**Background**

We supply machine builders who fit drilling and tapping stations into their own special-purpose machines. They need a compact servo drilling and tapping unit: a powered spindle that advances out of a fixed body, works, and returns. They clamp it at any angle and run it from their own cabinet.

**Goals**

- Spindle: 2.2 kW, 14 N·m up to 1,500 rpm, 42 N·m peak, 5,000 rpm top speed, reversing.
- Feed: 100 mm stroke, 0.75 kW, 250 mm/s, and 2.7 kN continuous and 7 kN peak at the tool. It must follow the spindle for tapping.
- Drill 13 mm in steel and 18 mm in aluminium; tap M16 in steel and M20 in aluminium.
- Carry 8 kg: a chuck and tool, or a small multi-spindle head that may twist the advancing part with 42 N·m.
- Nose swing from play, at full stroke: 0.1 mm at most, side to side.
- Hold position with the power off, nose down.

**Constraints**

- Fits the customers' 90 H7 split clamps, up to 150 mm long, with 25 mm of setting. The clamp slides on from the front.
- Takes drill chucks with a B18 taper.
- Retracted, without leads: 820 mm long, 280 mm wide, 420 mm high. Mass 55 kg at most.
- Two-shift work among chips and coolant; greasing without removing covers.
- 380 V three-phase and 24 V DC. Drives and emergency stop are in the customer's cabinet. The frame needs its own earth point.
- 300 units a year. Works cost aim: 2,400 euros, without drives.

The maker is a medium-sized machine builder with milling, turning, grinding, sheet-metal and welding shops. Its lathes take work 300 mm long. Foundries, forges, moulders, gear cutters, heat treaters, platers and dealers in drive parts are within reach.

The designer's answer:

**What the cuts ask for**

1. **Load cases.** An M16 tap in steel needs about pitch² × diameter × cutting pressure / 8,000 = 2² × 16 × 2,500 / 8,000 = 20 N·m. That is above the continuous 14 N·m but well inside the 42 N·m peak, and tapping is short. The structure must carry 7 kN thrust and 42 N·m.

**Fitting two motors behind a 90 mm clamp**

2. **Spindle motor above, facing to the rear.** In line behind the spindle it would make the unit 77 + 617 + 266 = 960 mm long, against 820 allowed. Riding on the quill it would add nearly 12 kg to the moving mass and drag its cables along. So it is fixed 192 mm above the spindle and drives through a belt at the rear. Only the barrel, with its collar and the nose, stands ahead of the body, which leaves the clamp free.

3. **Feed screw beside the quill.** The screw lies 66 mm from the spindle axis, 18° below level. A motor in line with it would stand in the spindle belt's housing. Set level and outboard on its 125 mm belt centres, the motor would give a width of 63 + 125 + 40 + 71 = 299 mm, against 280. Turned up to 124° it fits within 246 mm.

**Turning a spindle that moves 100 mm**

4. **Sliding spline.** The spindle's splined tail slides in a sleeve that turns in two fixed 6007 bearings. The spline is 20 mm across and 39 mm stays engaged at full feed. The drive is thinnest at the spindle's 14 mm neck, where 42 N·m gives 16 × 42,000 / (π × 14³) = 78 MPa. Even doubled by the sharp shoulder, 156 MPa is well under the 300 MPa or so that heat-treated 42CrMo4 stands in reversed torsion.

5. **Toothed belt, 1:1.** An 8M belt, 30 mm wide, runs on two 32-tooth pulleys. It cannot slip, so the feed can follow the motor's encoder. Gears would need an oil-tight case and cost more. Peak belt pull is 42 / 0.0407 = 1.0 kN.

6. **Spindle bearings.** Two 7205 angular-contact bearings, back to back with a 10 mm spacer, take thrust both ways. A 6004 behind them floats, so the spindle can grow with heat. An M8 thread in the nose takes the chuck's own screw, which holds it on its taper in reverse.

**Pushing straight from a screw that is off to one side**

7. **Servo and ball screw.** The 1 kW feed motor gives 3.2 N·m. Through a 1:1 belt and a 5 mm lead at 90%, that is 3.2 × 2π × 0.9 / 0.005 = 3.6 kN at the nut, and 3,000 rpm gives 250 mm/s. A 0.75 kW motor's 2.4 N·m would give 2.7 kN there. Quill friction may take a tenth of it, and 18 kg on the screw another 0.18 kN when pushing upward, so only 2.7 × 0.9 − 0.18 = 2.25 kN would reach the tool. The motor is drawn 190 mm long with its brake, and the space ahead of it is free. A hydraulic or air feed could not follow a thread's pitch as simply. Two 7202 bearings fix the screw. Cutting thrust presses on their retainer, whose four M5 screws take 8.1 / 4 = 2.0 kN each at 7.2 N·m. The customer's drive must hold the motor's peak to that, a setting we state with each unit: the full 9.6 N·m would put 10.9 kN on the nut, about the barrel's whole grip.

8. **Two lands for the quill.** At 3.6 kN the offset tilts the quill with 3,600 × 0.066 = 238 N·m. Lands at both ends of the barrel, 237 mm between centres, answer with 1.0 kN each, or 2.3 kN at the 8.1 kN peak. With 0.026 mm of play the nose swings 0.06 mm at full stroke. The 60 mm front land alone would allow 0.19 mm, against the 0.1 mm limit.

9. **Yoke and guide key.** A steel yoke, 36 mm thick, joins quill and nut. A bronze key on it runs in a slot in the body and stops rotation. At 42 N·m it carries 1.0 kN on about 190 mm², or 5 MPa.

10. **Ends of travel.** The limit switches trip 2 mm past the stroke. Polyurethane rings are met at 6 mm, and the key reaches the slot's end at 10 mm. The rings' stopping force, about 9 kN, is an estimate, to be measured against the barrel's grip.

**Materials and processes at 300 a year**

11. **Aluminium housings.** A plain 100/76 mm tube of the body's 250 mm length is 0.83 litre: 2.2 kg in aluminium, 6 kg in iron. With the larger feed housing, iron would add over 10 kg and break the mass limit. Body and belt housing are sand-cast in A356, since die-casting tools would not pay back at 300 a year within the cost aim. The feed housing is milled from 6061 plate, with the seats for the sleeve's and the screw's bearings bored in one set-up.

12. **Steel barrel, shrunk in.** The barrel is C45, ground, honed and chromed. Its 80 mm spigot is 0.1 mm oversize in the body. Four dog-point screws in a ring groove back up the grip. The fit closes the rear land, so that land is honed again in the body, guided by the front one.

13. **Long parts in two lengths.** Our lathes take 300 mm. The 500 mm quill is therefore a 293 mm front and a 233 mm tail, joined by thread and pilot. The spindle is 293 mm long and a 400 mm spline shaft, which needs no turning, carries it on through a splined coupling.

14. **Plates and covers.** The motor plates are laser-cut steel with milled pilots, and their slots tension the belts. A 10 mm phenolic plate slows the spindle motor's heat on its way into the belt housing. Covers are sheet steel, laser-cut and, where needed, folded, without tooling of their own.

**Keeping chips out, grease in and cables still**

15. A wiper in the collar and a lip seal in the nose cap close the front. A guard in the side cover closes the screw's space behind the body's boss. At the rear the bare cover would leave a gap of up to about 7 mm toward the feed housing's pocket, where chips and coolant could reach the ball screw. A sheet strip tacked inside its rear edge narrows this to a 1 mm slit, or 2 mm at the notch that clears a nut screw at the rear stop. Three nipples serve quill, ball nut and spline; the last two are reached by pulling out blind rubber grommets, the ball nut's with the quill retracted.

16. No cable moves with the quill. Three inductive switches on a slotted rail watch a flag on the yoke, and their leads end in a box on the body. An earth screw stands on the bare deck.

**Bought parts**

- Both servos, the feed motor with a 3 N·m brake
- Ball screw and nut, belts, pulleys, bearings, locknuts
- Seal, wiper, switches, junction box, nipples, grommets, fasteners

**Making**

- Cast, mill and paint: body, belt housing
- Mill: feed housing, yoke, guide key, insulating plate
- Turn, then grind where bearings or sliding faces need it: barrel, quill and tail, spindle, drive sleeve, spacers
- Turn and blacken: collar, nose cap, plugs, retainer
- Laser-cut: motor plates, covers, rail, flag, guard, cover strip
- Saw and hob: spline shaft
- Turn and broach: coupling
- Saw from tube: buffers

**Assembly**

1. Build the spindle with its bearings, coupling and spline shaft.
2. Join quill and tail, lap them as one, insert the spindle and close the nose cap.
3. Shrink the barrel into the body, lock it, hone the rear land and wash it out.
4. Slide in the quill; fit collar, front buffer, yoke, key and screw, with the nut's screws loose.
5. Bolt on the feed housing and fit the thrust bearings. Now that the nut has found its line, tighten its screws through the access holes.
6. Fit retainer, screw pulley, drive sleeve, feed motor and belt, then the belt housing.
7. Fit switches, side and top covers, spindle motor and belt, and the rear covers.

For service, the spindle belt comes off behind its cover, together with the sleeve's pulley. The feed belt lies partly under the belt housing, but slides off the screw's plain pulley with that housing in place.

**Check against the brief**

- Spindle power, torque and speed: met only at the motor. At 1:1 its 2.2 kW, 14 and 42 N·m leave nothing for belt and seal losses, so the spindle narrowly misses them: it needs a stronger motor, unless the buyer, still to be asked, means motor ratings. 5,000 rpm is met. The losses, and the belt at peak torque, are to be tested.
- Stroke and feed speed: met, 100 mm and 250 mm/s.
- Continuous thrust: met by calculation. Pushing upward with 18 kg on the screw and a tenth lost to quill friction, 3.6 × 0.9 − 0.18 = 3.1 kN is left at the tool. The friction is a guess, but even a fifth would leave 3.6 × 0.8 − 0.18 = 2.7 kN. The motor is 1 kW where 0.75 kW was asked, so the customer's cabinet needs a feed drive of that size, which the buyer has yet to agree to.
- Peak thrust: to be measured at the tool; 7.2 N·m gives 8.1 kN at the nut but, pushing upward, only about 8.1 × 0.9 − 0.18 = 7.1 kN at the tool. The barrel's grip under it is to be tested.
- Drilling and tapping sizes, and following the thread: to be tested.
- 8 kg payload: met with a chuck and tool; hung 100 mm ahead of the nose at full stroke it loads the front land with 80 × 558 / 237 = 0.19 kN. With 2.3 kN from the feed's peak that makes 0.7 MPa, light for greased steel.
- Multi-spindle head: to be tested. The yoke's small key takes 42 N·m at 52 MPa, but the head can only clamp on the quill's plain, thin-walled nose. A seat that holds 42 N·m there without squeezing the front bearings has to be worked out first.
- Nose swing: met, 0.06 mm from play.
- Holding: missed if the feed belt breaks, since the motor's brake holds through it. While the belt is whole, about 18 kg on the screw asks 0.14 N·m of a 3 N·m brake.
- Clamp and chuck: sizes met; 194 mm bare at 90 h7 for 150 + 25 = 175 mm, an 89.8 mm collar, a B18 taper. A tight clamp over the front land may take up its least play of 0.01 mm: to be tested.
- Size: met, 737 × 246 × 371 mm against 820 × 280 × 420.
- Mass: 46 to 51 kg by estimate, without the screw's brake; to be weighed with it.
- Supply and earth: met; 380 V for both servos, 24 V for brake and switches, an M5 earth screw on the body.
- Greasing: met, with every cover left on. Two-shift wear and sealing: to be tested.
- Cost: not costed, so the 2,400 euros aren't shown until parts and hours are priced. Sand castings, sheet covers, belts and standard drive parts serve it.

**Open before release**

- The brake holds through the feed belt; if that breaks, a vertical quill can drop. A spring-applied 24 V brake must act on the ball screw itself; its room, its cost and how it closes when the belt breaks in motion have to be worked out. The model below still lacks this brake, and no unit may be released before it is in.
- The barrel's grip in warm aluminium, estimated at 11 kN at 60 °C, needs a test.
- The drive sleeve has only 2 mm of wall under its keyway; its fatigue there is still to be calculated.
- The buyer has yet to say whether the spindle's ratings are the motor's, and to agree to the 1 kW feed drive. The multi-spindle head still needs its seat.

design.py (build123d, millimetres) builds the pieces and their assembly, and ends with product, the parts list, where each made piece names the folder of its shop programs. Its other words: bodies: what moves as one, the first standing still; joins: how the copies of a body hold; joints: a tree, each at 0 in the pose drawn; stops: copies that meet at the end of a range; couples: gears, screws, belts and cables; cables: drawn only; order: each copy with the way it comes from, and how far; show: about six seconds of the product at work; stands: false if it is held, hung or bolted down; mounted: what a wall, door or bench holds; part_of: the larger machine; in_place: wound, tied or threaded where it sits; yearly: how many are made in a year; spec: the ratings, loads, sizes and flows of such a product; drives: what moves each axis; tools: tool points with their payload; unit: two parts of one bought reducer or screw; tolerances: datums, sizes and fits that matter, by piece. Part 1 of 3:

FILE: design.py
"""Dual-servo drilling and tapping unit: 100 mm stroke, 2.2 kW spindle, 1 kW feed."""
import math

from build123d import *


# Stations (_X) run from the collar's front face to the rear. Places across the unit are (y, h), h over the
# spindle axis. Each piece is drawn with its z to the rear, its x along y and its y along h.


def polar(r, angle, about=(0, 0)):
    return about[0] + r * math.cos(math.radians(angle)), about[1] + r * math.sin(math.radians(angle))


# ---------------------------------------------------------------- axes
AXIS_Z = 78
STROKE, OVERRUN = 100, 6  # the buffers stand this far beyond each end
SCREW_OFFSET, SCREW_ANGLE, LEAD = 66, 198, 5
SPINDLE_CENTRES = 192
FEED_CENTRES, FEED_BELT_ANGLE = 125, 124
SCREW_AT = polar(SCREW_OFFSET, SCREW_ANGLE)
SPINDLE_MOTOR_AT = (0, SPINDLE_CENTRES)
FEED_MOTOR_AT = polar(FEED_CENTRES, FEED_BELT_ANGLE, SCREW_AT)

# ---------------------------------------------------------------- standard sizes
PITCH = {4: 0.7, 5: 0.8, 6: 1, 8: 1.25}
CLEARANCE = {4: 4.5, 5: 5.5, 6: 6.6, 8: 9}
FINE = 1.5  # pitch of the large threads
RELIEF, RELIEF_DEPTH = 3, 1.1  # thread run-outs
LEAD_IN, THREAD_LEAD = 0.5, 1
SLIP, SHRINK = 0.02, 0.1  # off and on a shaft's diameter
SPINDLE_BEARING = (25, 52, 15)  # 7205: bore, outside, width
TAIL_BEARING = (20, 42, 12)  # 6004
SLEEVE_BEARING = (35, 62, 14)  # 6007
THRUST_BEARING = (15, 35, 11)  # 7202
END_BEARING = (10, 26, 8)  # 6000
RING_EDGE = 0.5
LOCKNUT = {15: (25, 5), 25: (38, 7), 35: (52, 8), 45: (65, 10)}  # DIN 981 by thread: outside, width
CIRCLIP = {10: (9.6, 1.1, 1, 3.3, 1.8), 20: (19, 1.3, 1.2, 4, 2.6)}  # DIN 471: groove, its width, thickness, lug, back
KEY = {4: (4, 2.5, 1.8), 6: (6, 3.5, 2.8), 10: (8, 5, 3.3)}  # DIN 6885 by width: height, depth in shaft, in hub
SEAL, WIPER, LIP_GRIP = (30, 47, 7), (60, 68, 5), 0.3
DOWEL_D, DOWEL_L, DOWEL_IN = 6, 20, 12
DOWEL_TIGHT, DOWEL_FREE = DOWEL_D - 0.03, DOWEL_D + 0.03  # reamed
PIN_D, PIN_L = 5, 28
WASHER_T, EARTH_WASHER = 1.6, (5.3, 10, 1)
SIDE_PORT, REAR_PORT = (16, 12, 21), (25, 19, 31)  # blind grommets over the grease nipples: hole, bore, flange
GROMMET_LIP, GROMMET_SKIN = 2, 0.8

# ---------------------------------------------------------------- spline
SPLINE_MODULE, SPLINE_TEETH, SPLINE_ANGLE = 1.25, 14, 25  # involute for the hob, not straight-sided
SPLINE_D = SPLINE_MODULE * (SPLINE_TEETH + 2)
SPLINE_ROOT = SPLINE_MODULE * (SPLINE_TEETH - 2.5)
SPLINE_PILOT, SPLINE_PLAY, SPLINE_GRIP = 16, 0.06, 0.01  # on each flank: the sleeve slides, the coupling is pressed on
SHAFT_X, SHAFT_L = 217, 400  # a length of its own, for a 300 mm lathe
COUPLING_X, COUPLING_D, COUPLING_L = 187, 30, 59
PIN_XS = (201, 232)  # the pins only hold the coupling's two shafts lengthwise

# ---------------------------------------------------------------- spindle
NOSE_X, SPINDLE_L = -77, 293
TAPER_GAUGE, TAPER_L, TAPER = 17.78, 32, 0.05  # B18 drill-chuck taper, DIN 238
TAPER_END, NECK_D = 35, 22
CHUCK_SCREW, CHUCK_SCREW_DEPTH, CENTRE_D = 8, 16, 10  # holds the chuck on in reverse
PAIR_X, SPACER_L = -21, 10  # front bearings
PAIR_END_X = PAIR_X + 2 * SPINDLE_BEARING[2] + SPACER_L
SEAL_LAND_L, SPINDLE_THREAD_L, SPINDLE_WAIST = 12, 10, 23
TAIL_BEARING_X, TAIL_SEAT_L, HOB_NECK_D, STUB_L = 152, 18, 14, 31
INNER_SPACER_D, OUTER_SPACER_BORE = 32, 45

# ---------------------------------------------------------------- quill
CAP_X, CAP_D, CAP_RIM, CAP_BORE, CAP_WALL = -41, 58, 2.4, 23, 7  # the rim stays clear of the quill, so the cap clamps the bearings
CAP_THREAD, CAP_THREAD_END, CAP_NOSE_D, SEAL_STEP, SEAL_STEP_D = 54, 14, 51.6, 2, 40
CAP_PIN_D, CAP_PIN_DEPTH, CAP_PIN_R, CAP_PIN_ANGLE = 4, 4, 22, 75
QUILL_X, QUILL_END_X, QUILL_D = -38, 255, 60
QUILL_PLAY, QUILL_CHROME, MATCHED = 0.03, 0.01, 0.008  # chromed, and with both faces in this band, it has 0.01 to 0.026 of play
SLIDING_D = QUILL_D - QUILL_PLAY
QUILL_L = QUILL_END_X - QUILL_X
QUILL_BORE, QUILL_REAR_BORE, FLOAT = 43, 44, 4
TAIL_THREAD, TAIL_THREAD_L, TAIL_PILOT_D, TAIL_PILOT_L = 50, 22, 52, 8
TAIL_X = 229  # the quill's rear length is screwed on, for a 300 mm lathe
TAIL_BORE, TAIL_END_X = 35, 462

# ---------------------------------------------------------------- barrel and collar
COLLAR_D, COLLAR_L, COLLAR_BORE, COLLAR_BEVEL = 89.8, 32, 61, 2  # just under the barrel, so that a stand's 90 H7 clamp slides over it
HOOK_HOLE_D, HOOK_HOLE_DEPTH, HOOK_HOLE_X = 5, 4, 7  # for a hook spanner, on the far side
COLLAR_THREAD, BARREL_X, WIPER_ROOM = 80, 14, 5.5
BARREL_D, BARREL_CHROME = 90, 0.02  # clamping face, h7 with its chrome
BARREL_GROUND_D = BARREL_D - 2 * BARREL_CHROME
SPIGOT_D, SPIGOT_L = 80, 69
# The quill runs in a land at each end of the barrel, at every feed; the room between them is full of grease.
CHAMBER_X, CHAMBER_END_X, CHAMBER_D, CHAMBER_RAMP = 74, 267, 61, 2
# The shrink fit closes the rear land and pulls it oval, so that bore is sized last: honed in the body, in line with the front land.
OIL_GROOVE_W, OIL_GROOVE_DEPTH = 4, 0.4  # along the front land, to the wiper
GREASE_X, GREASE_HOLE, GREASE_RING_DEPTH, NIPPLE_ANGLE, NIPPLE_THREAD = 256, 4, 1.5, 0, 6  # far side
LOCK_X, LOCK_ANGLES = 245, (60, 30, -30, -60)  # far side
LOCK_SCREW, LOCK_SCREW_L, DOG_D, DOG_L, DOG_GROOVE_W, DOG_IN = 8, 12, 5.5, 4, 6, 3.5  # ISO 4028

# ---------------------------------------------------------------- yoke and guide
YOKE_X, YOKE_T, YOKE_BORE, YOKE_R, YOKE_WAIST_R = 413, 36, 45, 34, 14
KEY_W, KEY_PLAY, KEY_SEAT_H, KEY_TOP_H, KEY_SCREW_PITCH = 14, 0.06, 31, 46, 18
YOKE_SEAT = YOKE_BORE - 0.08  # on the tail
YOKE_KEY, YOKE_KEY_X = (4, 28), YOKE_X + 16  # small, for the tail's thin wall; it takes a multi-spindle head's torque
TENON_W, TENON_H, TENON_GROOVE = 8, 2.5, 3  # under the key: it takes a blow at the slot's end off the screws
FLAG_L, FLAG_W, FLAG_T = 30, 13, 3
BUFFER_D, BUFFER_T, BUFFER_BORE, REAR_BUFFER_BORE = 70, 12, 59, 55  # each ring takes the 13 J of a rapid feed in 3.3 mm, at 9 kN
BUFFER_GIVE = 4  # then the key meets the slot's end
YOKE_MID_X, NUT_X = YOKE_X + YOKE_T / 2, YOKE_X + YOKE_T
REAR_BUFFER_X, BUFFER_SEAT_D = NUT_X + LOCKNUT[YOKE_BORE][1] + OVERRUN, BUFFER_D + 0.4
GUIDE_X, GUIDE_L = YOKE_MID_X - STROKE / 2, YOKE_T + STROKE + 2 * (OVERRUN + BUFFER_GIVE)

# ---------------------------------------------------------------- ball screw 20 x 5
SCREW_D, SCREW_X, SCREW_END_X = 20, 265, 484
END_JOURNAL_L, JOURNAL_L, JOURNAL_THREAD_L, PULLEY_SEAT_D, PULLEY_SEAT_L = 11, 29, 8, 12, 15.5
END_SCREW, END_SCREW_DEPTH = 4, 10
NUT_D, NUT_L, NUT_FLANGE_D, NUT_FLANGE_T, NUT_FLATS, NUT_PCD = 36, 51, 58, 10, 44, 47
NUT_SEAT = NUT_D + 0.4  # the nut finds the screw's line before it is tightened
NUT_THREAD_DEPTH, RETAINER_THREAD_DEPTH = 12, 12
NUT_HOLE_ANGLES, NUT_OIL_ANGLE = (45, 90, 135, 225, 270, 315), 247.5  # from the outer flat
NUT_HOLES = [polar(NUT_PCD / 2, SCREW_ANGLE + a, SCREW_AT) for a in NUT_HOLE_ANGLES]
ACCESS_HOLE = 6.5  # through the feed housing, for the key that tightens the nut's screws
RETAINER_D, RETAINER_T, RETAINER_BORE, RETAINER_PCD = 58, 5, 29, 45
RETAINER_GAP = 0.5  # it bears on the outer rings, this far clear of the housing
RETAINER_X = SCREW_END_X + 2 * THRUST_BEARING[2]
RETAINER_HOLES = [polar(RETAINER_PCD / 2, SCREW_ANGLE + 22.5 + 90 * k) for k in range(4)]  # between the access holes

# ---------------------------------------------------------------- body
BODY_X, BODY_END_X, BODY_R, BODY_BEVEL = 226, 476, 50, 2
BODY_L = BODY_END_X - BODY_X
CORE_R, WINDOW_W, FLANGE_R, FLANGE_T = 38, 52, 56, 26
SEAT_L = SPIGOT_L + 1  # the barrel's seat is a closed ring; the yoke's window begins behind it
DRAFT, PAD_DRAFT, CAST_FILLET, CAST_STOCK = 1.5, 3, 2, 4
BOSS_X, BOSS_END_X, BOSS_CORNER = 236, 268, 4
BOSS_OUTLINE = [(-42, 24), (-56, 4), (-88, 1), (-85, -42), (-22, -42), (-22, 0)]
BOSS_BLEND, BOSS_EDGE = 16, 2
PLUG_THREAD, PLUG_L, PLUG_HEX, PLUG_SOCKET, PLUG_HEX_DEPTH = 28, 12, 12, 6, 8
PLUG_CORE, PLUG_CORE_DEPTH = PLUG_THREAD - FINE, 17  # the tap's hole in the boss
DECK_H, DECK_Y, DECK_X = 51, (-18, 34), 264
BELLY_H, BELLY_Y, BELLY_X = -51.5, (-22, 6), 241
LEDGE_H, LEDGE_Y, LEDGE_X, LEDGE_END_X, LEDGE_CORNER = 31.5, (-46, -31), 262, 448, 7
LEDGE_RIB_H, LEDGE_RIB_X = 34, 274
BODY_BOLT_R, BODY_BOLT_DEPTH = 47, 19
BODY_BOLTS = [polar(BODY_BOLT_R, a) for a in (45, 135, 247, 315)]
BODY_DOWELS = [polar(BODY_BOLT_R, a) for a in (110, 290)]
SMALL_THREAD_DEPTH, BELLY_THREAD_DEPTH = 10, 8  # of the M4 holes
EARTH_X, EARTH_SCREW, EARTH_DEPTH = 463, 5, 12  # the frame's own earth point, on the bare deck

# ---------------------------------------------------------------- covers, rail and switches
COVER_T, TOP_COVER_T = 1.5, 2  # each is bent at a radius of its thickness
COVER_X, SIDE_COVER_END_X = 240, 475
SIDE_COVER_LINE = [(0, BELLY_H - COVER_T / 2), (-79, BELLY_H - COVER_T / 2), (-87, -44), (-96, 12), (-92, 23),
                   (-57, LEDGE_H + COVER_T / 2), (-33, LEDGE_H + COVER_T / 2)]
FOOT_T = COVER_T + TOP_COVER_T
TOP_COVER_LINE = [(-33, LEDGE_H + FOOT_T - TOP_COVER_T / 2), (-61, LEDGE_H + FOOT_T - TOP_COVER_T / 2), (-61, 87), (-44, 109)]
TAB_X, TAB_END_X, TAB_ROOT_Y = 266, 440, -48  # the covers' foot on the ledge; the top cover ends with it
EAVE, RIDGE = SIDE_COVER_LINE[4:6]  # the side cover's sloping roof
SLOPE = math.degrees(math.atan2(RIDGE[1] - EAVE[1], RIDGE[0] - EAVE[0]))
PORT_AT, PORT_EDGE = polar(34.5, SLOPE, EAVE), polar(45.5, SLOPE, EAVE)  # over the ball nut's nipple at home
PORT_X, SLIT_L = NUT_X + NUT_FLANGE_T / 2, 12  # the slit frees the port's straight leg from the foot's bend
GUN_ROOM_D, GUN_ROOM_L = 17, 20  # in the body's flange, under the port
GUARD_X, GUARD_GAP = BOSS_END_X + 1.5, 1.2  # close behind the boss, and this far off the cast skin
STRIP_AT, STRIP_PLAY = (-86, -35), 1  # its inner edge, over the feed housing's face, and its lower end; play round a nut screw's head
COVER_HOLE = 5
LEDGE_SCREW_Y, LEDGE_SCREW_XS = -39, (300, 359, 418)
BELLY_SCREW_Y, BELLY_SCREW_XS = sum(BELLY_Y) / 2, (249, 355, 461)
RAIL_T, RAIL_X, RAIL_END_X, RAIL_Y, RAIL_TRAVEL = 3, 266, 466, (-15, 32), 4
RAIL_NOTCH = (452, 11)  # round the earth screw
RAIL_SCREW_Y, BOX_SCREW_XS, RAIL_SCREW_XS = 21, (287, 319), (346, 442)
SENSOR_D, SENSOR_PITCH, SENSOR_L, SENSOR_GAP = 8, 1, 30, 1
HOME = 16  # the flag's edge passes the home switch at this feed, and the encoder's index gives the zero
LIMIT = SENSOR_D / 2  # the flag reaches a limit switch's face at the stroke's end, and trips it 2 mm on, 4 mm before the buffer
SENSOR_XS = (YOKE_MID_X - FLAG_L / 2 - STROKE - LIMIT, YOKE_MID_X + FLAG_L / 2 - HOME, YOKE_MID_X + FLAG_L / 2 + LIMIT)
BOX_X, BOX_L, BOX_W, BOX_H, BOX_PANEL_DEPTH, BOX_LID_SCREW = 272, 58, 20, 23, 0.8, (35, 7)
GLAND_STEPS = ((11, 4), (18, 11), (11, 24), (16, 32), (12, 36))  # diameter, reach before the box
CLAMP_AT, CLAMP_SPAN, CLAMP_SCREW_L = 19, 15, 24
GROMMET_D, GROMMET_L, SENSOR_LEAD_D = 7, 4, 3
GROMMET_PLACES = [(-4.5, -4), (0, 4), (4.5, -4)]  # on the box's rear face

# ---------------------------------------------------------------- feed housing
FEED_T = 72
FEED_END_X = BODY_END_X + FEED_T
FEED_OUTER_Y, FEED_INNER_Y, FEED_FAR_Y = -175, -86, 66
FEED_TOP_H, NECK_TOP_H, FEED_CORNER, FEED_BLEND, FEED_EDGE = 151, 70, 12, 25, 3
STEP_DEPTH, STEP_H, POCKET_Y, POCKET_H, POCKET_CORNER = 30, -2, (-163, -88), -62, 10
BELT_ROOM_W, BELT_ROOM_X, POST_D = 60, 509, 16
LIGHTENING = (-134, -40, 56, 52)  # pocket in the rear face: centre, width, height
FEED_PORT_D, TAKE_UP, PLATE_THREAD_DEPTH = 54, 4, 16
SLEEVE_SHOULDER_D, THRUST_SHOULDER_D, BOLT_SINK_D, BOLT_SINK = 55, 29, 14, 9
NECK_BOLTS, NECK_BOLT_DEPTH, NECK_DOWEL = [(-48, 46), (48, 46), (-36, -55), (36, -55)], 22, (54, 0)
REAR_COVER_T, FEED_COVER_Y = 2, -65
REBATE_Y, REBATE = FEED_COVER_Y + 1, REAR_COVER_T + 0.4  # the feed cover goes under the belt housing's edge
FEED_COVER_SCREWS = [(-166, 141), (-96, 141), (-168, 40), (-168, -70), (-82, -68)]

# ---------------------------------------------------------------- drive sleeve
SLEEVE_X, SLEEVE_L, SLEEVE_FLANGE_D, SLEEVE_FLANGE_T, SLEEVE_SPLINE_L, SLEEVE_BORE = 478, 160, 42, 6, 44, 21
SLEEVE_PLUG_THREAD, SLEEVE_PLUG_L, SLEEVE_PLUG_HEAD = 24, 10, (30, 3)  # keeps the spline's grease out of the belt's room
SLEEVE_PLUG_PIN_D, SLEEVE_PLUG_PIN_DEPTH, SLEEVE_PLUG_PIN_R = 3, 4, 8
SLEEVE_SPACER_D, SLEEVE_SPACER_L = 42, 32
SLEEVE_PITCH = SLEEVE_BEARING[2] + SLEEVE_SPACER_L
SLEEVE_BEARING_XS = (SLEEVE_X + SLEEVE_FLANGE_T, SLEEVE_X + SLEEVE_FLANGE_T + SLEEVE_PITCH)
SPINDLE_PULLEY_X = SLEEVE_BEARING_XS[1] + SLEEVE_PITCH
RING_X, RING_SEAT, RING_FLOAT = SLEEVE_BEARING_XS[1] + SLEEVE_BEARING[2], 6, 0.2
RING_L = FEED_END_X + RING_SEAT - RING_X - RING_FLOAT

# ---------------------------------------------------------------- belt housing
CASE_W, CASE_TOP_H, CASE_BOTTOM_H, CASE_BEVEL, CASE_CORNER = 142, 293, -75, 21, 5
CASE_DEPTH, NECK_L = 108, 14
CASE_WALL, CASE_FLOOR, NECK_FLOOR, CASE_FILLET, CASE_DRAFT = 6, 10, 12, 3, 1.1
CASE_PORT_D, CASE_SLEEVE_HOLE, SPOT_FACE_D, SPOT_FACE = 94, 50, 15, 2
PLATE_BOSS_D, PLATE_BOSS_L, RIB_D = 20, 12, 10
CASE_COVER_SCREWS = [(y, h) for y in (-62, 62) for h in (-20, 85, 240)]
CASE_END_X = FEED_END_X + CASE_DEPTH

# ---------------------------------------------------------------- motor plates
BIG_PLATE, BIG_PLATE_CORNER, BIG_SLOT_Y, BIG_SLOT_H = (134, 194, 8), 6, 56, 80
SMALL_PLATE, SMALL_PLATE_CORNER, SMALL_SLOT_Y, SMALL_SLOT_H = (84, 136, 10), 10, 32, 51
SLOT_TRAVEL, SLOT_SET, INSULATOR_T = 10, 3, 10  # with the belts taut, the screws stand a little below the slots' middle
TIP_SLOT_W = 11  # in the insulating plate
BIG_PLATE_X = FEED_END_X + NECK_L - INSULATOR_T - BIG_PLATE[2]
SMALL_PLATE_X = BODY_END_X + STEP_DEPTH - SMALL_PLATE[2]
BIG_PLATE_SCREWS = [(a * BIG_SLOT_Y, SPINDLE_CENTRES + b * BIG_SLOT_H - SLOT_SET) for a in (-1, 1) for b in (-1, 1)]
SMALL_PLATE_SCREWS = [(FEED_MOTOR_AT[0] + a * SMALL_SLOT_Y, FEED_MOTOR_AT[1] + b * SMALL_SLOT_H - SLOT_SET) for a in (-1, 1) for b in (-1, 1)]
POST_AT = SMALL_PLATE_SCREWS[2]  # this screw stands between the belt's runs

# ---------------------------------------------------------------- servos
BIG_FRAME, BIG_PILOT, BIG_PCD, BIG_SHAFT, BIG_SHAFT_L = 130, 110, 145, 22, 57  # standard 130 servo flange
BIG_FLANGE_T, BIG_LENGTH, BIG_BELL_L, BIG_NOTCH, BIG_NOTCH_R = 13, 202, 16, 44, 7
BIG_GROOVE_PITCH, BIG_GROOVES, BIG_GROOVE = 8, 10, (4, 1.5)
FINE_GROOVE, NOTCH_GROOVE_HS, TOP_GROOVE_YS = (2, 1), (52.5, 56.5, 60.5), (34, 38)
SEAM = 0.8  # between the motors' shells
ENCODER_D, ENCODER_L, ENCODER_FOOT_T, ENCODER_RIB_Y = 92, 64, 10, 21
SOCKET_XS, SOCKET_BOX, SOCKET_FACE_Y, SOCKET_D, SOCKET_L, SOCKET_SCREW_PITCH = (315, 412), 50, -77, 38, 22, 38
SOCKET_CAP_D, SOCKET_CAP_L, SOCKET_FLANGE_T = 46, 22, 3
SOCKET_CAP_RING, SOCKET_CAP_TAB = 36, (13, 8, 30)  # tab: root, tip, reach
SOCKET_CAP_GRIP = 1  # the rubber cap is stretched by this over its socket
SOCKET_BORE, SOCKET_DEPTH, TERMINAL_ROOM, SOCKET_THREAD_DEPTH = 32, 15, 12, 7
SOCKET_SCREWS = [(a * SOCKET_SCREW_PITCH / 2, b * SOCKET_SCREW_PITCH / 2) for a in (-1, 1) for b in (-1, 1)]
ENCODER_PINS = ([polar(11, 36 * k) for k in range(10)] + [polar(5, 72 * k) for k in range(5)], 1.5)  # places, diameter
POWER_PINS = ([polar(8, 45 + 90 * k) for k in range(4)], 3.5)
BIG_BELL_SCREW, ENCODER_SCREW = (-37, 58), (-33, 42)
SMALL_FRAME, SMALL_PILOT, SMALL_PCD, SMALL_SHAFT, SMALL_SHAFT_L = 80, 70, 90, 19, 40  # standard 80 servo flange
SMALL_FLANGE_T, SMALL_LENGTH, SMALL_HOOD_L, SMALL_BELL_L, SMALL_NOTCH, SMALL_NOTCH_R = 8, 190, 73, 12, 25, 6
SMALL_HOOD_SCREW, SMALL_BELL_SCREW = (-32, 20), (-20, 34)
OUTLETS = ((329, 370, 33), (385, 414, 30))  # lead outlets on top: from, to, width
OUTLET_SCREW_XS = (OUTLETS[0][0] + 4, sum(OUTLETS[1][:2]) / 2)
OUTLET_H, OUTLET_FOOT_H, OUTLET_SCREW_H, LEAD_H, LEAD_D = 51, 42, 46, 45, 6
TIE_X, TIE_AT, TIE_STRAP, TIE_HEAD = 530, (-135, 163), (2.5, 1), (5, 4.7, 3.6)  # round the six strands of the leads' hank
PLUG_BODY, BRAKE_PLUG_BODY = (22, 16, 48), (13, 12, 30)
ENCODER_PLUG_ROWS = 3  # of three pins, so that it mates with no power socket

# ---------------------------------------------------------------- belts and pulleys
# pitch, teeth of a pulley, belt width, pitch line over the land, back, half a belt tooth, groove (depth, mouth, floor, corner), flange (d, t)
HTD8 = dict(pitch=8, teeth=32, width=30, land=0.686, back=1.554, tooth=[(0.958, 3.166), (1.765, 2.614), (2.37, 1.558), (2.9, 0)],
            groove=(3.5, 5.6, 5, 2.4), flange=(87, 2))
HTD5 = dict(pitch=5, teeth=30, width=15, land=0.572, back=1.168, tooth=[(0.58, 1.942), (1.069, 1.608), (1.436, 0.969), (1.8, 0)],
            groove=(2.16, 3.25, 3.05, 1.48), flange=(51, 1.5))
BELT_SIDE_PLAY = 1
BIG_HUB, SMALL_HUB, SCREW_HUB = (44, 12), (36, 8), (24, 2.5)  # diameter, length
# One pulley of each pair has no flanges, so that its belt slides off. The screw's pulley leaves a belt's width behind it.
SCREW_PULLEY_X, SCREW_PULLEY_W = SCREW_END_X + JOURNAL_L + SCREW_HUB[1], HTD5["width"] + 2 * BELT_SIDE_PLAY
FEED_PULLEY_X = SCREW_PULLEY_X - HTD5["flange"][1]
BIG_KEY_L, SMALL_KEY_L, SCREW_KEY_L, SLEEVE_KEY = 32, 20, 12, (10, 32)
END_WASHER, END_RECESS = (4.3, 20, 1.2), (21, 3.5)

LOW = (Align.CENTER, Align.CENTER, Align.MIN)


# ================================================================ drawing aids
def stepped(*steps, start=0):
    """Half the section of a round shape about z; each step is (diameter, z where it ends)."""
    points, z = [(0, start)], start
    for d, end in steps:
        points += [(d / 2, z), (d / 2, end)]
        z = end
    with BuildSketch(Plane.XZ) as half:
        Polygon(*points, (0, z), align=None)
    return half.sketch


def rims(part, *circles):
    """The round edges with these (diameter, z)."""
    return [e for e in part.edges().filter_by(GeomType.CIRCLE)
            if any(abs(2 * e.radius - d) < 1e-3 and abs(e.arc_center.Z - z) < 1e-3 for d, z in circles)]


def around(centre, points):
    return [(centre[0] + y, centre[1] + h) for y, h in points]


def corners(sketch, *points):
    return [sketch.vertices().sort_by_distance((*p, 0))[0] for p in points]


def from_front(z, *points):
    return Locations(*[Location((*p, z), (180, 0, 0)) for p in points])


def from_rear(z, *points):
    return Locations(*[(*p, z) for p in points])


def radial(angle, r, z):
    """A place on a round face about z, looking outward."""
    return Location(Plane((*polar(r, angle), z), x_dir=(0, 0, 1), z_dir=(*polar(1, angle), 0)))


def drilled_depth(d, depth):
    return depth + 2 * PITCH[d]


def tapped(d, depth):
    """A blind metric thread at each of the current locations."""
    Hole(d / 2, depth)
    Hole((d - PITCH[d]) / 2, drilled_depth(d, depth))


def ring(bore, outside, length, edge=0.0):
    with BuildPart() as part:
        with BuildSketch():
            Circle(outside / 2)
            Circle(bore / 2, mode=Mode.SUBTRACT)
        extrude(amount=length)
        if edge:
            chamfer(part.edges().filter_by(GeomType.CIRCLE), edge)
    return part.part


def flank(r, play=0.0):
    """Half the angle that a spline tooth takes at radius r."""
    pitch_r, pressure = SPLINE_MODULE * SPLINE_TEETH / 2, math.radians(SPLINE_ANGLE)
    here = math.acos(min(1, pitch_r * math.cos(pressure) / r))
    return math.degrees(math.pi / 2 / SPLINE_TEETH + math.tan(pressure) - pressure - math.tan(here) + here + play / r)


def spline_section():
    root, mid, tip, step = SPLINE_ROOT / 2, SPLINE_MODULE * SPLINE_TEETH / 2, SPLINE_D / 2, 360 / SPLINE_TEETH
    with BuildSketch() as section:
        with BuildLine():
            for a in (k * step for k in range(SPLINE_TEETH)):
                ThreePointArc(*[polar(r, a - flank(r)) for r in (root, mid, tip)])
                ThreePointArc(polar(tip, a - flank(tip)), polar(tip, a), polar(tip, a + flank(tip)))
                ThreePointArc(*[polar(r, a + flank(r)) for r in (tip, mid, root)])
                Line(polar(root, a + flank(root)), polar(root, a + step - flank(root)))
        make_face()
    return section.sketch


def spline_length(length, led_in):
    """Splined stock from z = 0, its teeth chamfered at these ends."""
    with BuildPart() as stock:
        Cylinder(SPLINE_D / 2 + 1, length, align=LOW)
        chamfer(rims(stock, *[(SPLINE_D + 2, z) for z in led_in]), LEAD_IN + 1)
        extrude(spline_section(), amount=length, dir=(0, 0, 1), mode=Mode.INTERSECT)
    return stock.part


def broach_outline(play):
    """The corners of a splined hole, from just inside its pilot bore to just over the shaft's tips."""
    inner, outer = SPLINE_PILOT / 2 - 0.1, SPLINE_D / 2 + 0.1
    radii = [inner + (outer - inner) * k / 3 for k in range(4)]
    return [polar(r, k * 360 / SPLINE_TEETH + side * flank(r, play))
            for k in range(SPLINE_TEETH) for side in (-1, 1) for r in radii[::-side]]


def spline_hole(play):
    with BuildSketch() as hole:
        Polygon(*broach_outline(play), align=None)
    return hole.sketch


def keyseat(shaft_d, width, length, z):
    """Cuts a closed keyway into the +x side of a shaft."""
    with Locations(radial(0, shaft_d / 2 - KEY[width][1], z)):
        add(parallel_key(width, length), mode=Mode.SUBTRACT)


# ================================================================ spindle
def make_spindle():
    pair, pair_end, tail = PAIR_X - NOSE_X, PAIR_END_X - NOSE_X, TAIL_BEARING_X - NOSE_X
    seat, tail_seat, stub = SPINDLE_BEARING[0], TAIL_BEARING[0], SPINDLE_L - STUB_L
    groove_d, groove_w = CIRCLIP[tail_seat][:2]
    tip_d = TAPER_GAUGE - TAPER * TAPER_L
    with BuildPart() as spindle:
        Cone(tip_d / 2, (tip_d + TAPER * TAPER_END) / 2, TAPER_END, align=LOW)
        revolve(stepped((NECK_D, pair - SEAL_LAND_L), (SEAL[0], pair), (seat, pair_end + 1 - RELIEF),
                        (seat - 2 * RELIEF_DEPTH, pair_end + 1), (seat, pair_end + SPINDLE_THREAD_L), (SPINDLE_WAIST, tail),
                        (tail_seat, tail + TAIL_BEARING[2]), (groove_d, tail + TAIL_BEARING[2] + groove_w),
                        (tail_seat, tail + TAIL_SEAT_L), (HOB_NECK_D, stub), start=TAPER_END), axis=Axis.Z)
        chamfer(rims(spindle, (tip_d, 0), (NECK_D, TAPER_END), (tail_seat, tail + TAIL_SEAT_L)), LEAD_IN)
        chamfer(rims(spindle, (SEAL[0], pair - SEAL_LAND_L)), 1.5)  # leads the seal's lip on
        chamfer(rims(spindle, (seat, pair_end + SPINDLE_THREAD_L)), 0.9)
        add(spline_length(STUB_L, (STUB_L,)).moved(Pos(0, 0, stub)))
        with from_front(0, (0, 0)):
            tapped(CHUCK_SCREW, CHUCK_SCREW_DEPTH)
            CounterSinkHole(CHUCK_SCREW / 2, CENTRE_D / 2, CHUCK_SCREW_DEPTH, 60)
        with Locations(radial(0, 0, PIN_XS[0] - NOSE_X)):
            Hole(PIN_D / 2)
    return spindle.part


def make_inner_spacer():
    return ring(SPINDLE_BEARING[0] + 0.1, INNER_SPACER_D, SPACER_L, LEAD_IN)


def make_outer_spacer():
    return ring(OUTER_SPACER_BORE, SPINDLE_BEARING[1] - 0.1, SPACER_L, LEAD_IN)


def make_coupling():
    with BuildPart() as coupling:
        add(ring(SPLINE_PILOT, COUPLING_D, COUPLING_L))
        chamfer(rims(coupling, (COUPLING_D, 0), (COUPLING_D, COUPLING_L)), LEAD_IN)
        chamfer(rims(coupling, (SPLINE_PILOT, 0), (SPLINE_PILOT, COUPLING_L)), THREAD_LEAD)
        extrude(spline_hole(-SPLINE_GRIP), amount=COUPLING_L, dir=(0, 0, 1), mode=Mode.SUBTRACT)
        with Locations(*[radial(0, 0, x - COUPLING_X) for x in PIN_XS]):
            Hole(PIN_D / 2)
    return coupling.part


def make_spline_shaft():
    with BuildPart() as shaft:
        add(spline_length(SHAFT_L, (0, SHAFT_L)))
        with Locations(radial(0, 0, PIN_XS[1] - SHAFT_X)):
            Hole(PIN_D / 2)
    return shaft.part


def make_drive_sleeve():
    seat = SLEEVE_BEARING[0]
    nut, plug = SPINDLE_PULLEY_X + pulley_width(HTD8) - SLEEVE_X, SLEEVE_L - SLEEVE_PLUG_L
    with BuildPart() as sleeve:
        revolve(stepped((SLEEVE_FLANGE_D, SLEEVE_FLANGE_T), (seat, nut + 1 - RELIEF), (seat - 2 * RELIEF_DEPTH, nut + 1),
                        (seat, SLEEVE_L)), axis=Axis.Z)
        revolve(stepped((SPLINE_PILOT, SLEEVE_SPLINE_L), (SLEEVE_BORE, plug - RELIEF), (SLEEVE_PLUG_THREAD + 0.4, plug),
                        (SLEEVE_PLUG_THREAD, SLEEVE_L)), axis=Axis.Z, mode=Mode.SUBTRACT)
        chamfer(rims(sleeve, (SLEEVE_FLANGE_D, 0)), LEAD_IN)
        chamfer(rims(sleeve, (seat, SLEEVE_L), (SPLINE_PILOT, 0)), THREAD_LEAD)
        extrude(spline_hole(SPLINE_PLAY), amount=SLEEVE_SPLINE_L, dir=(0, 0, 1), mode=Mode.SUBTRACT)
        keyseat(seat, *SLEEVE_KEY, SLEEVE_KEY_X - SLEEVE_X)
    return sleeve.part


def make_sleeve_plug():
    """Shuts the sleeve and carries the spline's grease nipple; each return stroke presses grease forward through the teeth."""
    head_d, length = SLEEVE_PLUG_HEAD[0], SLEEVE_PLUG_L + SLEEVE_PLUG_HEAD[1]
    with BuildPart() as plug:
        revolve(stepped((SLEEVE_PLUG_THREAD, SLEEVE_PLUG_L - RELIEF), (SLEEVE_PLUG_THREAD - 2 * RELIEF_DEPTH, SLEEVE_PLUG_L),
                        (head_d, length)), axis=Axis.Z)
        chamfer(rims(plug, (SLEEVE_PLUG_THREAD, 0)), THREAD_LEAD)
        chamfer(rims(plug, (head_d, length)), LEAD_IN)
        Hole(NIPPLE_THREAD / 2)
        with from_rear(length, (SLEEVE_PLUG_PIN_R, 0), (-SLEEVE_PLUG_PIN_R, 0)):  # for a pin spanner
            Hole(SLEEVE_PLUG_PIN_D / 2, SLEEVE_PLUG_PIN_DEPTH)
    return plug.part


def make_sleeve_spacer():
    return ring(SLEEVE_BEARING[0] + 0.1, SLEEVE_SPACER_D, SLEEVE_SPACER_L, LEAD_IN)


def make_housing_spacer():
    return ring(SLEEVE_SHOULDER_D, SLEEVE_BEARING[1] - 0.1, SLEEVE_SPACER_L, LEAD_IN)


def make_pilot_ring():
    """Holds the sleeve's bearings in, and centres the belt housing on the feed housing."""
    return ring(SLEEVE_SHOULDER_D, SLEEVE_BEARING[1] - 2 * SLIP, RING_L, LEAD_IN)


# ================================================================ quill
def make_quill():
    length, outside = QUILL_L, SLIDING_D
    pair, tail, pilot = PAIR_X - QUILL_X, TAIL_BEARING_X - QUILL_X, length - TAIL_PILOT_L
    thread = pilot - TAIL_THREAD_L
    with BuildPart() as quill:
        Cylinder(outside / 2, length, align=LOW)
        revolve(stepped((CAP_THREAD, pair - 1 - RELIEF), (CAP_THREAD + 0.4, pair - 1), (SPINDLE_BEARING[1], PAIR_END_X - QUILL_X),
                        (QUILL_BORE, tail - FLOAT), (TAIL_BEARING[1], tail + TAIL_BEARING[2] + FLOAT), (QUILL_REAR_BORE, thread),
                        (TAIL_THREAD + 0.4, thread + RELIEF), (TAIL_THREAD, pilot), (TAIL_PILOT_D, length)),
                axis=Axis.Z, mode=Mode.SUBTRACT)
        chamfer(rims(quill, (outside, 0), (outside, length), (TAIL_PILOT_D, length), (SPINDLE_BEARING[1], pair - 1)), LEAD_IN)
    return quill.part


def make_nose_cap():
    length = PAIR_X - CAP_X
    with BuildPart() as cap:
        revolve(stepped((CAP_D, CAP_RIM), (CAP_NOSE_D, CAP_RIM + RELIEF), (CAP_THREAD, CAP_THREAD_END), (CAP_NOSE_D, length)), axis=Axis.Z)
        revolve(stepped((CAP_BORE, CAP_WALL), (SEAL_STEP_D, CAP_WALL + SEAL_STEP), (SEAL[1], length)), axis=Axis.Z, mode=Mode.SUBTRACT)
        chamfer(rims(cap, (CAP_D, 0), (CAP_BORE, 0), (SEAL[1], length)), LEAD_IN)
        chamfer(rims(cap, (CAP_THREAD, CAP_THREAD_END)), THREAD_LEAD)
        with from_front(0, (CAP_PIN_R, 0), (-CAP_PIN_R, 0)):  # for a pin spanner
            Hole(CAP_PIN_D / 2, CAP_PIN_DEPTH)
    return cap.part


def make_quill_tail():
    """Carries the quill's sliding face on, through the barrel's rear land and up to the yoke."""
    shoulder, yoke, length = QUILL_END_X - TAIL_X, YOKE_X - TAIL_X, TAIL_END_X - TAIL_X
    pilot, nut = shoulder - TAIL_PILOT_L + 1, yoke + YOKE_T
    with BuildPart() as tail:
        revolve(stepped((TAIL_THREAD, pilot - RELIEF), (TAIL_THREAD - 2 * RELIEF_DEPTH, pilot), (TAIL_PILOT_D - SLIP, shoulder),
                        (SLIDING_D, yoke), (YOKE_SEAT, nut + 1 - RELIEF), (YOKE_BORE - 2 * RELIEF_DEPTH, nut + 1),
                        (YOKE_BORE, length)), axis=Axis.Z)
        Hole(TAIL_BORE / 2)
        chamfer(rims(tail, (TAIL_THREAD, 0), (YOKE_BORE, length)), THREAD_LEAD)
        chamfer(rims(tail, (TAIL_PILOT_D - SLIP, pilot), (SLIDING_D, shoulder), (SLIDING_D, yoke)), LEAD_IN)
        keyseat(YOKE_SEAT, *YOKE_KEY, YOKE_KEY_X - TAIL_X)
    return tail.part


def make_barrel():
    bare, shoulder = COLLAR_L - BARREL_X, BODY_X - BARREL_X
    length, spigot = shoulder + SPIGOT_L, SPIGOT_D + SHRINK
    front_land, rear_land = CHAMBER_X - BARREL_X, CHAMBER_END_X - BARREL_X
    with BuildPart() as barrel:
        revolve(stepped((COLLAR_THREAD, bare - RELIEF), (COLLAR_THREAD - 2 * RELIEF_DEPTH, bare), (BARREL_GROUND_D, shoulder),
                        (spigot, length)), axis=Axis.Z)
        with BuildSketch(Plane.XZ):  # front land, grease chamber, rear land
            Polygon((0, 0), (QUILL_D / 2, 0), (QUILL_D / 2, front_land), (CHAMBER_D / 2, front_land + CHAMBER_RAMP),
                    (CHAMBER_D / 2, rear_land - CHAMBER_RAMP), (QUILL_D / 2, rear_land), (QUILL_D / 2, length), (0, length), align=None)
        revolve(axis=Axis.Z, mode=Mode.SUBTRACT)
        with BuildSketch(Plane.XZ):  # ring grooves for the lock screws' dogs and for the grease: they need no clocking to the body
            for x, width, depth in ((LOCK_X, DOG_GROOVE_W, DOG_IN), (GREASE_X, GREASE_HOLE, GREASE_RING_DEPTH)):
                with Locations((spigot / 2, x - BARREL_X)):
                    Rectangle(2 * depth, width)
        revolve(axis=Axis.Z, mode=Mode.SUBTRACT)
        chamfer(rims(barrel, (COLLAR_THREAD, 0), (spigot, length), (QUILL_D, 0), (QUILL_D, length)), THREAD_LEAD)
        chamfer(rims(barrel, (BARREL_GROUND_D, bare)), LEAD_IN)
        with Locations(radial(0, spigot / 2, GREASE_X - BARREL_X)):
            Hole(GREASE_HOLE / 2, spigot / 2)
        Box(QUILL_D / 2 + OIL_GROOVE_DEPTH, OIL_GROOVE_W, front_land + CHAMBER_RAMP, align=(Align.MIN, Align.CENTER, Align.MIN), mode=Mode.SUBTRACT)
    return barrel.part


def make_collar():
    with BuildPart() as collar:
        Cylinder(COLLAR_D / 2, COLLAR_L, align=LOW)
        revolve(stepped((COLLAR_BORE, BARREL_X - WIPER_ROOM), (WIPER[1], BARREL_X - 0.5), (COLLAR_THREAD + 0.4, BARREL_X - 0.5 + RELIEF),
                        (COLLAR_THREAD, COLLAR_L)), axis=Axis.Z, mode=Mode.SUBTRACT)
        chamfer(rims(collar, (COLLAR_D, 0)), COLLAR_BEVEL)
        chamfer(rims(collar, (COLLAR_D, COLLAR_L), (COLLAR_BORE, 0), (WIPER[1], BARREL_X - 0.5)), LEAD_IN)
        with Locations(radial(0, COLLAR_D / 2, HOOK_HOLE_X)):
            Hole(HOOK_HOLE_D / 2, HOOK_HOLE_DEPTH)
    return collar.part


# ================================================================ feed
def yoke_outline():
    with BuildSketch() as outline:
        Circle(YOKE_R)
        with Locations((SCREW_OFFSET, 0)):
            Circle(NUT_FLANGE_D / 2)
        Rectangle(SCREW_OFFSET, NUT_D, align=(Align.MIN, Align.CENTER))
        a, b = YOKE_R + YOKE_WAIST_R, NUT_FLANGE_D / 2 + YOKE_WAIST_R
        along = (a * a - b * b + SCREW_OFFSET**2) / (2 * SCREW_OFFSET)
        waist = [(along, side * math.sqrt(a * a - along * along)) for side in (1, -1)]
        Polygon((0, 0), waist[1], (SCREW_OFFSET, 0), waist[0], align=None)
        with Locations(*waist):
            Circle(YOKE_WAIST_R, mode=Mode.SUBTRACT)
        split(bisect_by=Plane.YZ.offset(SCREW_OFFSET + NUT_FLATS / 2), keep=Keep.BOTTOM)
    return outline.sketch.rotate(Axis.Z, SCREW_ANGLE)


def key_screws(top, mid):
    """The places of the two screws that hold key and flag on the yoke."""
    return Locations(*[radial(90, top, mid + side * KEY_SCREW_PITCH / 2) for side in (-1, 1)])


def make_yoke():
    with BuildPart() as yoke:
        extrude(yoke_outline(), amount=YOKE_T, dir=(0, 0, 1))
        Hole(YOKE_BORE / 2)
        with Locations(SCREW_AT):
            Hole(NUT_SEAT / 2)
        chamfer(rims(yoke, *[(d, z) for d in (YOKE_BORE, NUT_SEAT) for z in (0, YOKE_T)]), LEAD_IN)
        Box(YOKE_BORE / 2 + KEY[YOKE_KEY[0]][2], YOKE_KEY[0], YOKE_T, align=(Align.MIN, Align.CENTER, Align.MIN), mode=Mode.SUBTRACT)
        with from_rear(YOKE_T, *NUT_HOLES):
            tapped(6, NUT_THREAD_DEPTH)
        with Locations((0, KEY_SEAT_H, 0)):  # seat of the guide key
            Box(KEY_W, YOKE_R, YOKE_T, align=(Align.CENTER, Align.MIN, Align.MIN), mode=Mode.SUBTRACT)
        with Locations((0, KEY_SEAT_H - TENON_GROOVE, YOKE_T / 2)):  # groove for its tenon
            Box(2 * YOKE_R, YOKE_R, TENON_W, align=(Align.CENTER, Align.MIN, Align.CENTER), mode=Mode.SUBTRACT)
        with key_screws(KEY_SEAT_H, YOKE_T / 2):
            Hole(4 / 2, KEY_SEAT_H)
    return yoke.part


def make_guide_key():
    with BuildPart() as key:
        with BuildSketch():
            SlotOverall(YOKE_T, KEY_W - KEY_PLAY)
        extrude(amount=KEY_TOP_H - KEY_SEAT_H)
        Box(TENON_W - KEY_PLAY, KEY_W - KEY_PLAY, TENON_H, align=(Align.CENTER, Align.CENTER, Align.MAX))
        with GridLocations(KEY_SCREW_PITCH, 0, 2, 1):
            Hole(CLEARANCE[4] / 2)
    return key.part


def make_flag():
    with BuildPart() as flag:
        with BuildSketch():
            RectangleRounded(FLAG_L, FLAG_W, 2.5)
        extrude(amount=FLAG_T)
        with Locations((0, 0, FLAG_T)), GridLocations(KEY_SCREW_PITCH, 0, 2, 1):
            CounterSinkHole(CLEARANCE[4] / 2, SUNK_HEAD[4] / 2, counter_sink_angle=90)
    return flag.part


def make_buffer():
    """Stretched over the quill's tail, before the yoke; it meets the barrel's end."""
    return ring(BUFFER_BORE, BUFFER_D, BUFFER_T)


def make_rear_buffer():
    """On the feed housing's front; the yoke's locknut meets it."""
    return ring(REAR_BUFFER_BORE, BUFFER_D, BUFFER_T)


def make_boss_plug():
    with BuildPart() as plug:
        Cylinder(PLUG_THREAD / 2, PLUG_L, align=LOW)
        chamfer(plug.edges().filter_by(GeomType.CIRCLE), THREAD_LEAD)
        with BuildSketch():
            RegularPolygon(PLUG_HEX / 2, 6, major_radius=False)
        extrude(amount=PLUG_SOCKET, mode=Mode.SUBTRACT)
        with from_front(0, (0, 0)):  # the broach's pilot and chip room
            Hole(PLUG_HEX / 2, PLUG_HEX_DEPTH)
    return plug.part


def make_retainer():
    spigot, length = THRUST_BEARING[1] - 0.1, BELT_ROOM_X - RETAINER_X + RETAINER_GAP + RETAINER_T
    with BuildPart() as retainer:
        revolve(stepped((spigot, length - RETAINER_T), (RETAINER_D, length)), axis=Axis.Z)
        Hole(RETAINER_BORE / 2)
        chamfer(rims(retainer, (spigot, 0), (RETAINER_D, length), (RETAINER_BORE, length)), LEAD_IN)
        with from_rear(length, *RETAINER_HOLES):
            CounterSinkHole(CLEARANCE[5] / 2, SUNK_HEAD[5] / 2, counter_sink_angle=90)
    return retainer.part


# ================================================================ body
def drafted_slab(z0, z1, reach=100):
    """What lies between z0 and z1 at the parting, narrowing with the draft above and below it."""
    lean = reach * math.tan(math.radians(DRAFT))
    with BuildPart() as slab:
        with BuildSketch(Plane.YZ):
            Polygon((0, z0), (reach, z0 + lean), (reach, z1 - lean), (0, z1), (-reach, z1 - lean), (-reach, z0 + lean), align=None)
        extrude(amount=reach, both=True)
    return slab.part


def pad(ys, x0, x1, h):
    """A drafted rib of the body from the parting to the height h, where it spans ys and x0 to x1."""
    lean = abs(h) * math.tan(math.radians(PAD_DRAFT))
    with BuildPart() as rib:
        for level, grow in ((0, lean), (h, 0)):
            with BuildSketch(Plane.XZ.offset(-level)):
                with Locations((sum(ys) / 2, (x0 + x1) / 2 - BODY_X)):
                    RectangleRounded(ys[1] - ys[0] + 2 * grow, x1 - x0 + 2 * grow, 3 + grow)
        loft(ruled=True)
    return rib.part


def body_casting(stock=0):
    """The body as it is cast, before its core is taken out, with this much stock on its ends."""
    end, flange = BODY_L + stock, BODY_L - FLANGE_T
    with BuildPart() as boss:
        with BuildSketch() as outline:
            Polygon(*BOSS_OUTLINE, align=None)
            fillet(corners(outline, BOSS_OUTLINE[1]), BOSS_BLEND)
            fillet(corners(outline, *BOSS_OUTLINE[2:4]), BOSS_CORNER)
        extrude(amount=BODY_L, dir=(0, 0, 1))
        add(drafted_slab(BOSS_X - BODY_X, BOSS_END_X - BODY_X), mode=Mode.INTERSECT)
        fillet([e for e in boss.edges() if e.bounding_box().max.Z < BOSS_X - BODY_X + 2 and e.bounding_box().min.X < -BODY_R], BOSS_EDGE)
    with BuildPart() as casting:
        revolve(stepped((2 * BODY_R, 2 * BODY_L), start=-stock), axis=Axis.Z)
        for lump in (pad(DECK_Y, DECK_X, BODY_END_X + 20, DECK_H + CAST_STOCK), pad(BELLY_Y, BELLY_X, BODY_END_X + 20, BELLY_H - CAST_STOCK),
                     pad((LEDGE_Y[0], 0), LEDGE_RIB_X, BODY_END_X - FLANGE_T / 2, LEDGE_RIB_H), boss.part):
            add(lump)
            fillet(casting.edges(Select.NEW), CAST_FILLET)
        with BuildSketch(Plane.XZ):
            Polygon((0, flange - 8), (FLANGE_R - 8, flange - 8), (FLANGE_R, flange), (FLANGE_R, end), (0, end), align=None)
        revolve(axis=Axis.Z)
        split(bisect_by=Plane.XY.offset(end), keep=Keep.BOTTOM)
        with Locations(Location((0, 0, SEAT_L), (0, 0, SCREW_ANGLE))):  # window for the yoke, open to the rear
            Box(2 * FLANGE_R, WINDOW_W, BODY_L, align=(Align.MIN, Align.CENTER, Align.MIN), mode=Mode.SUBTRACT)
        with Locations(Pos(*SCREW_AT) * radial(SCREW_ANGLE + NUT_OIL_ANGLE, NUT_FLANGE_D / 2, PORT_X - BODY_X)):  # room for the grease gun
            Cone(GUN_ROOM_D / 2, GUN_ROOM_D / 2 + 1, GUN_ROOM_L, align=LOW, mode=Mode.SUBTRACT)
    return casting.part

def make_body():
    with BuildPart() as body:
        add(body_casting())
        Hole(CORE_R)
        with Locations((0, BELLY_H, 0)):  # deck and belly are faced right through the flange
            Box(4 * BODY_R, DECK_H - BELLY_H, BODY_L, align=(Align.CENTER, Align.MIN, Align.MIN), mode=Mode.INTERSECT)
        chamfer(rims(body, (2 * BODY_R, 0)), BODY_BEVEL)
        with from_front(0, (0, 0)):  # seat of the barrel
            CounterSinkHole(SPIGOT_D / 2, SPIGOT_D / 2 + LEAD_IN, SEAT_L, 90)
        with from_front(BOSS_X - BODY_X, SCREW_AT):  # the plug's thread, and the seat of the screw's floating bearing
            Hole(PLUG_THREAD / 2, PLUG_L + 2)
            Hole(PLUG_CORE / 2, PLUG_CORE_DEPTH)
            Hole(END_BEARING[1] / 2, BOSS_END_X - BOSS_X + 1)
        with BuildSketch(Plane.XZ.offset(-DECK_H)):  # guide slot: its ends are the hard stops, behind the buffers
            with Locations((0, GUIDE_X - BODY_X)):
                SlotOverall(GUIDE_L, KEY_W, rotation=90)
        extrude(amount=DECK_H / 2, mode=Mode.SUBTRACT)
        with BuildSketch(Plane.XZ.offset(-LEDGE_H)):  # ledge for the covers
            with Locations((LEDGE_Y[1], LEDGE_END_X - BODY_X)):
                RectangleRounded(BODY_R, LEDGE_END_X - LEDGE_X, LEDGE_CORNER, align=Align.MAX)
        extrude(amount=-BODY_R, mode=Mode.SUBTRACT)
        with Locations(*[Location((RAIL_SCREW_Y, DECK_H, x - BODY_X), (-90, 0, 0)) for x in BOX_SCREW_XS + RAIL_SCREW_XS],
                       *[Location((LEDGE_SCREW_Y, LEDGE_H, x - BODY_X), (-90, 0, 0)) for x in LEDGE_SCREW_XS]):
            tapped(4, SMALL_THREAD_DEPTH)
        with Locations(*[Location((BELLY_SCREW_Y, BELLY_H, x - BODY_X), (90, 0, 0)) for x in BELLY_SCREW_XS]):
            tapped(4, BELLY_THREAD_DEPTH)
        with Locations(Location((RAIL_SCREW_Y, DECK_H, EARTH_X - BODY_X), (-90, 0, 0))):
            tapped(EARTH_SCREW, EARTH_DEPTH)
        with Locations(*[radial(a, BODY_R, LOCK_X - BODY_X) for a in LOCK_ANGLES]):
            Hole(LOCK_SCREW / 2, BODY_R / 2)
        with Locations(radial(NIPPLE_ANGLE, BODY_R, GREASE_X - BODY_X)):
            Hole(NIPPLE_THREAD / 2, BODY_R / 2)
        with from_rear(BODY_L, *BODY_BOLTS):
            tapped(8, BODY_BOLT_DEPTH)
        with from_rear(BODY_L, *BODY_DOWELS):
            Hole(DOWEL_TIGHT / 2, DOWEL_IN + 1)
    return body.part


# ================================================================ rear housings
def feed_outline():
    points = [(FEED_OUTER_Y, -AXIS_Z), (FEED_FAR_Y, -AXIS_Z), (FEED_FAR_Y, NECK_TOP_H), (FEED_INNER_Y, NECK_TOP_H),
              (FEED_INNER_Y, FEED_TOP_H), (FEED_OUTER_Y, FEED_TOP_H)]
    with BuildSketch() as outline:
        Polygon(*points, align=None)
        fillet(corners(outline, *points[:3], *points[4:]), FEED_CORNER)
        fillet(corners(outline, points[3]), FEED_BLEND)
    return outline.sketch


def feed_step():
    """What is milled out of the feed housing's front: the motor's step, and the pocket under it."""
    out, top = FEED_OUTER_Y - 20, FEED_TOP_H + 20
    points = [(POCKET_Y[0], POCKET_H), (POCKET_Y[1], POCKET_H), (POCKET_Y[1], NECK_TOP_H), (0, NECK_TOP_H), (0, top), (out, top),
              (out, STEP_H), (POCKET_Y[0], STEP_H)]
    with BuildSketch() as step:
        Polygon(*points, align=None)
        fillet(corners(step, *points[:3]), POCKET_CORNER)
    return step.sketch


def belt_room():
    with BuildSketch() as room:
        with Locations(polar(FEED_CENTRES / 2, FEED_BELT_ANGLE, SCREW_AT)):
            SlotCenterToCenter(FEED_CENTRES, BELT_ROOM_W, rotation=FEED_BELT_ANGLE)
        with Locations(POST_AT):
            Circle(POST_D / 2, mode=Mode.SUBTRACT)
        with Locations(LIGHTENING[:2]):
            RectangleRounded(*LIGHTENING[2:], POCKET_CORNER)
    return room.sketch


def pulley_port(d, about):
    """The opening that a motor's pulley goes through; it is longer downward, to slacken the belt."""
    with BuildSketch() as port:
        with Locations((about[0], about[1] - TAKE_UP / 2)):
            SlotCenterToCenter(TAKE_UP, d, rotation=90)
    return port.sketch


def make_feed_housing():
    floor = BELT_ROOM_X - BODY_END_X
    with BuildPart() as housing:
        extrude(feed_outline(), amount=FEED_T, dir=(0, 0, 1))
        fillet(housing.edges().group_by(Axis.Z)[0], FEED_EDGE)
        extrude(feed_step(), amount=STEP_DEPTH, dir=(0, 0, 1), mode=Mode.SUBTRACT)
        extrude(belt_room().moved(Pos(0, 0, floor)), amount=FEED_T, dir=(0, 0, 1), mode=Mode.SUBTRACT)
        extrude(pulley_port(FEED_PORT_D, FEED_MOTOR_AT), amount=floor, dir=(0, 0, 1), mode=Mode.SUBTRACT)
        with from_rear(FEED_T, (0, 0)):  # seat of the sleeve's bearings
            CounterSinkHole(SLEEVE_BEARING[1] / 2, SLEEVE_BEARING[1] / 2 + LEAD_IN, FEED_END_X - SLEEVE_BEARING_XS[0], 90)
            Hole(SLEEVE_SHOULDER_D / 2, FEED_T)
        with from_rear(floor, SCREW_AT):  # seat of the screw's thrust bearings
            CounterSinkHole(THRUST_BEARING[1] / 2, THRUST_BEARING[1] / 2 + LEAD_IN, BELT_ROOM_X - SCREW_END_X, 90)
            Hole(THRUST_SHOULDER_D / 2, floor)
            with Locations(*RETAINER_HOLES):
                tapped(5, RETAINER_THREAD_DEPTH)
        with from_rear(FEED_T, *BODY_BOLTS):
            CounterBoreHole(CLEARANCE[8] / 2, BOLT_SINK_D / 2, BOLT_SINK, FEED_T)
        with from_rear(FEED_T, *NECK_BOLTS):
            tapped(8, NECK_BOLT_DEPTH)
        with from_rear(FEED_T, *FEED_COVER_SCREWS):
            tapped(4, SMALL_THREAD_DEPTH)
        with from_rear(FEED_T, NECK_DOWEL):
            Hole(DOWEL_TIGHT / 2, DOWEL_IN + 1)
        with from_front(0, *BODY_DOWELS):
            Hole(DOWEL_FREE / 2, DOWEL_L - DOWEL_IN + 2)
        with from_front(0, *NUT_HOLES):
            Hole(ACCESS_HOLE / 2, floor)
        with from_front(0, (0, 0)):  # seat of the rear buffer
            Hole(BUFFER_SEAT_D / 2, REAR_BUFFER_X + BUFFER_T - BODY_END_X)
        with from_front(STEP_DEPTH, *SMALL_PLATE_SCREWS):
            tapped(6, PLATE_THREAD_DEPTH)
    return housing.part
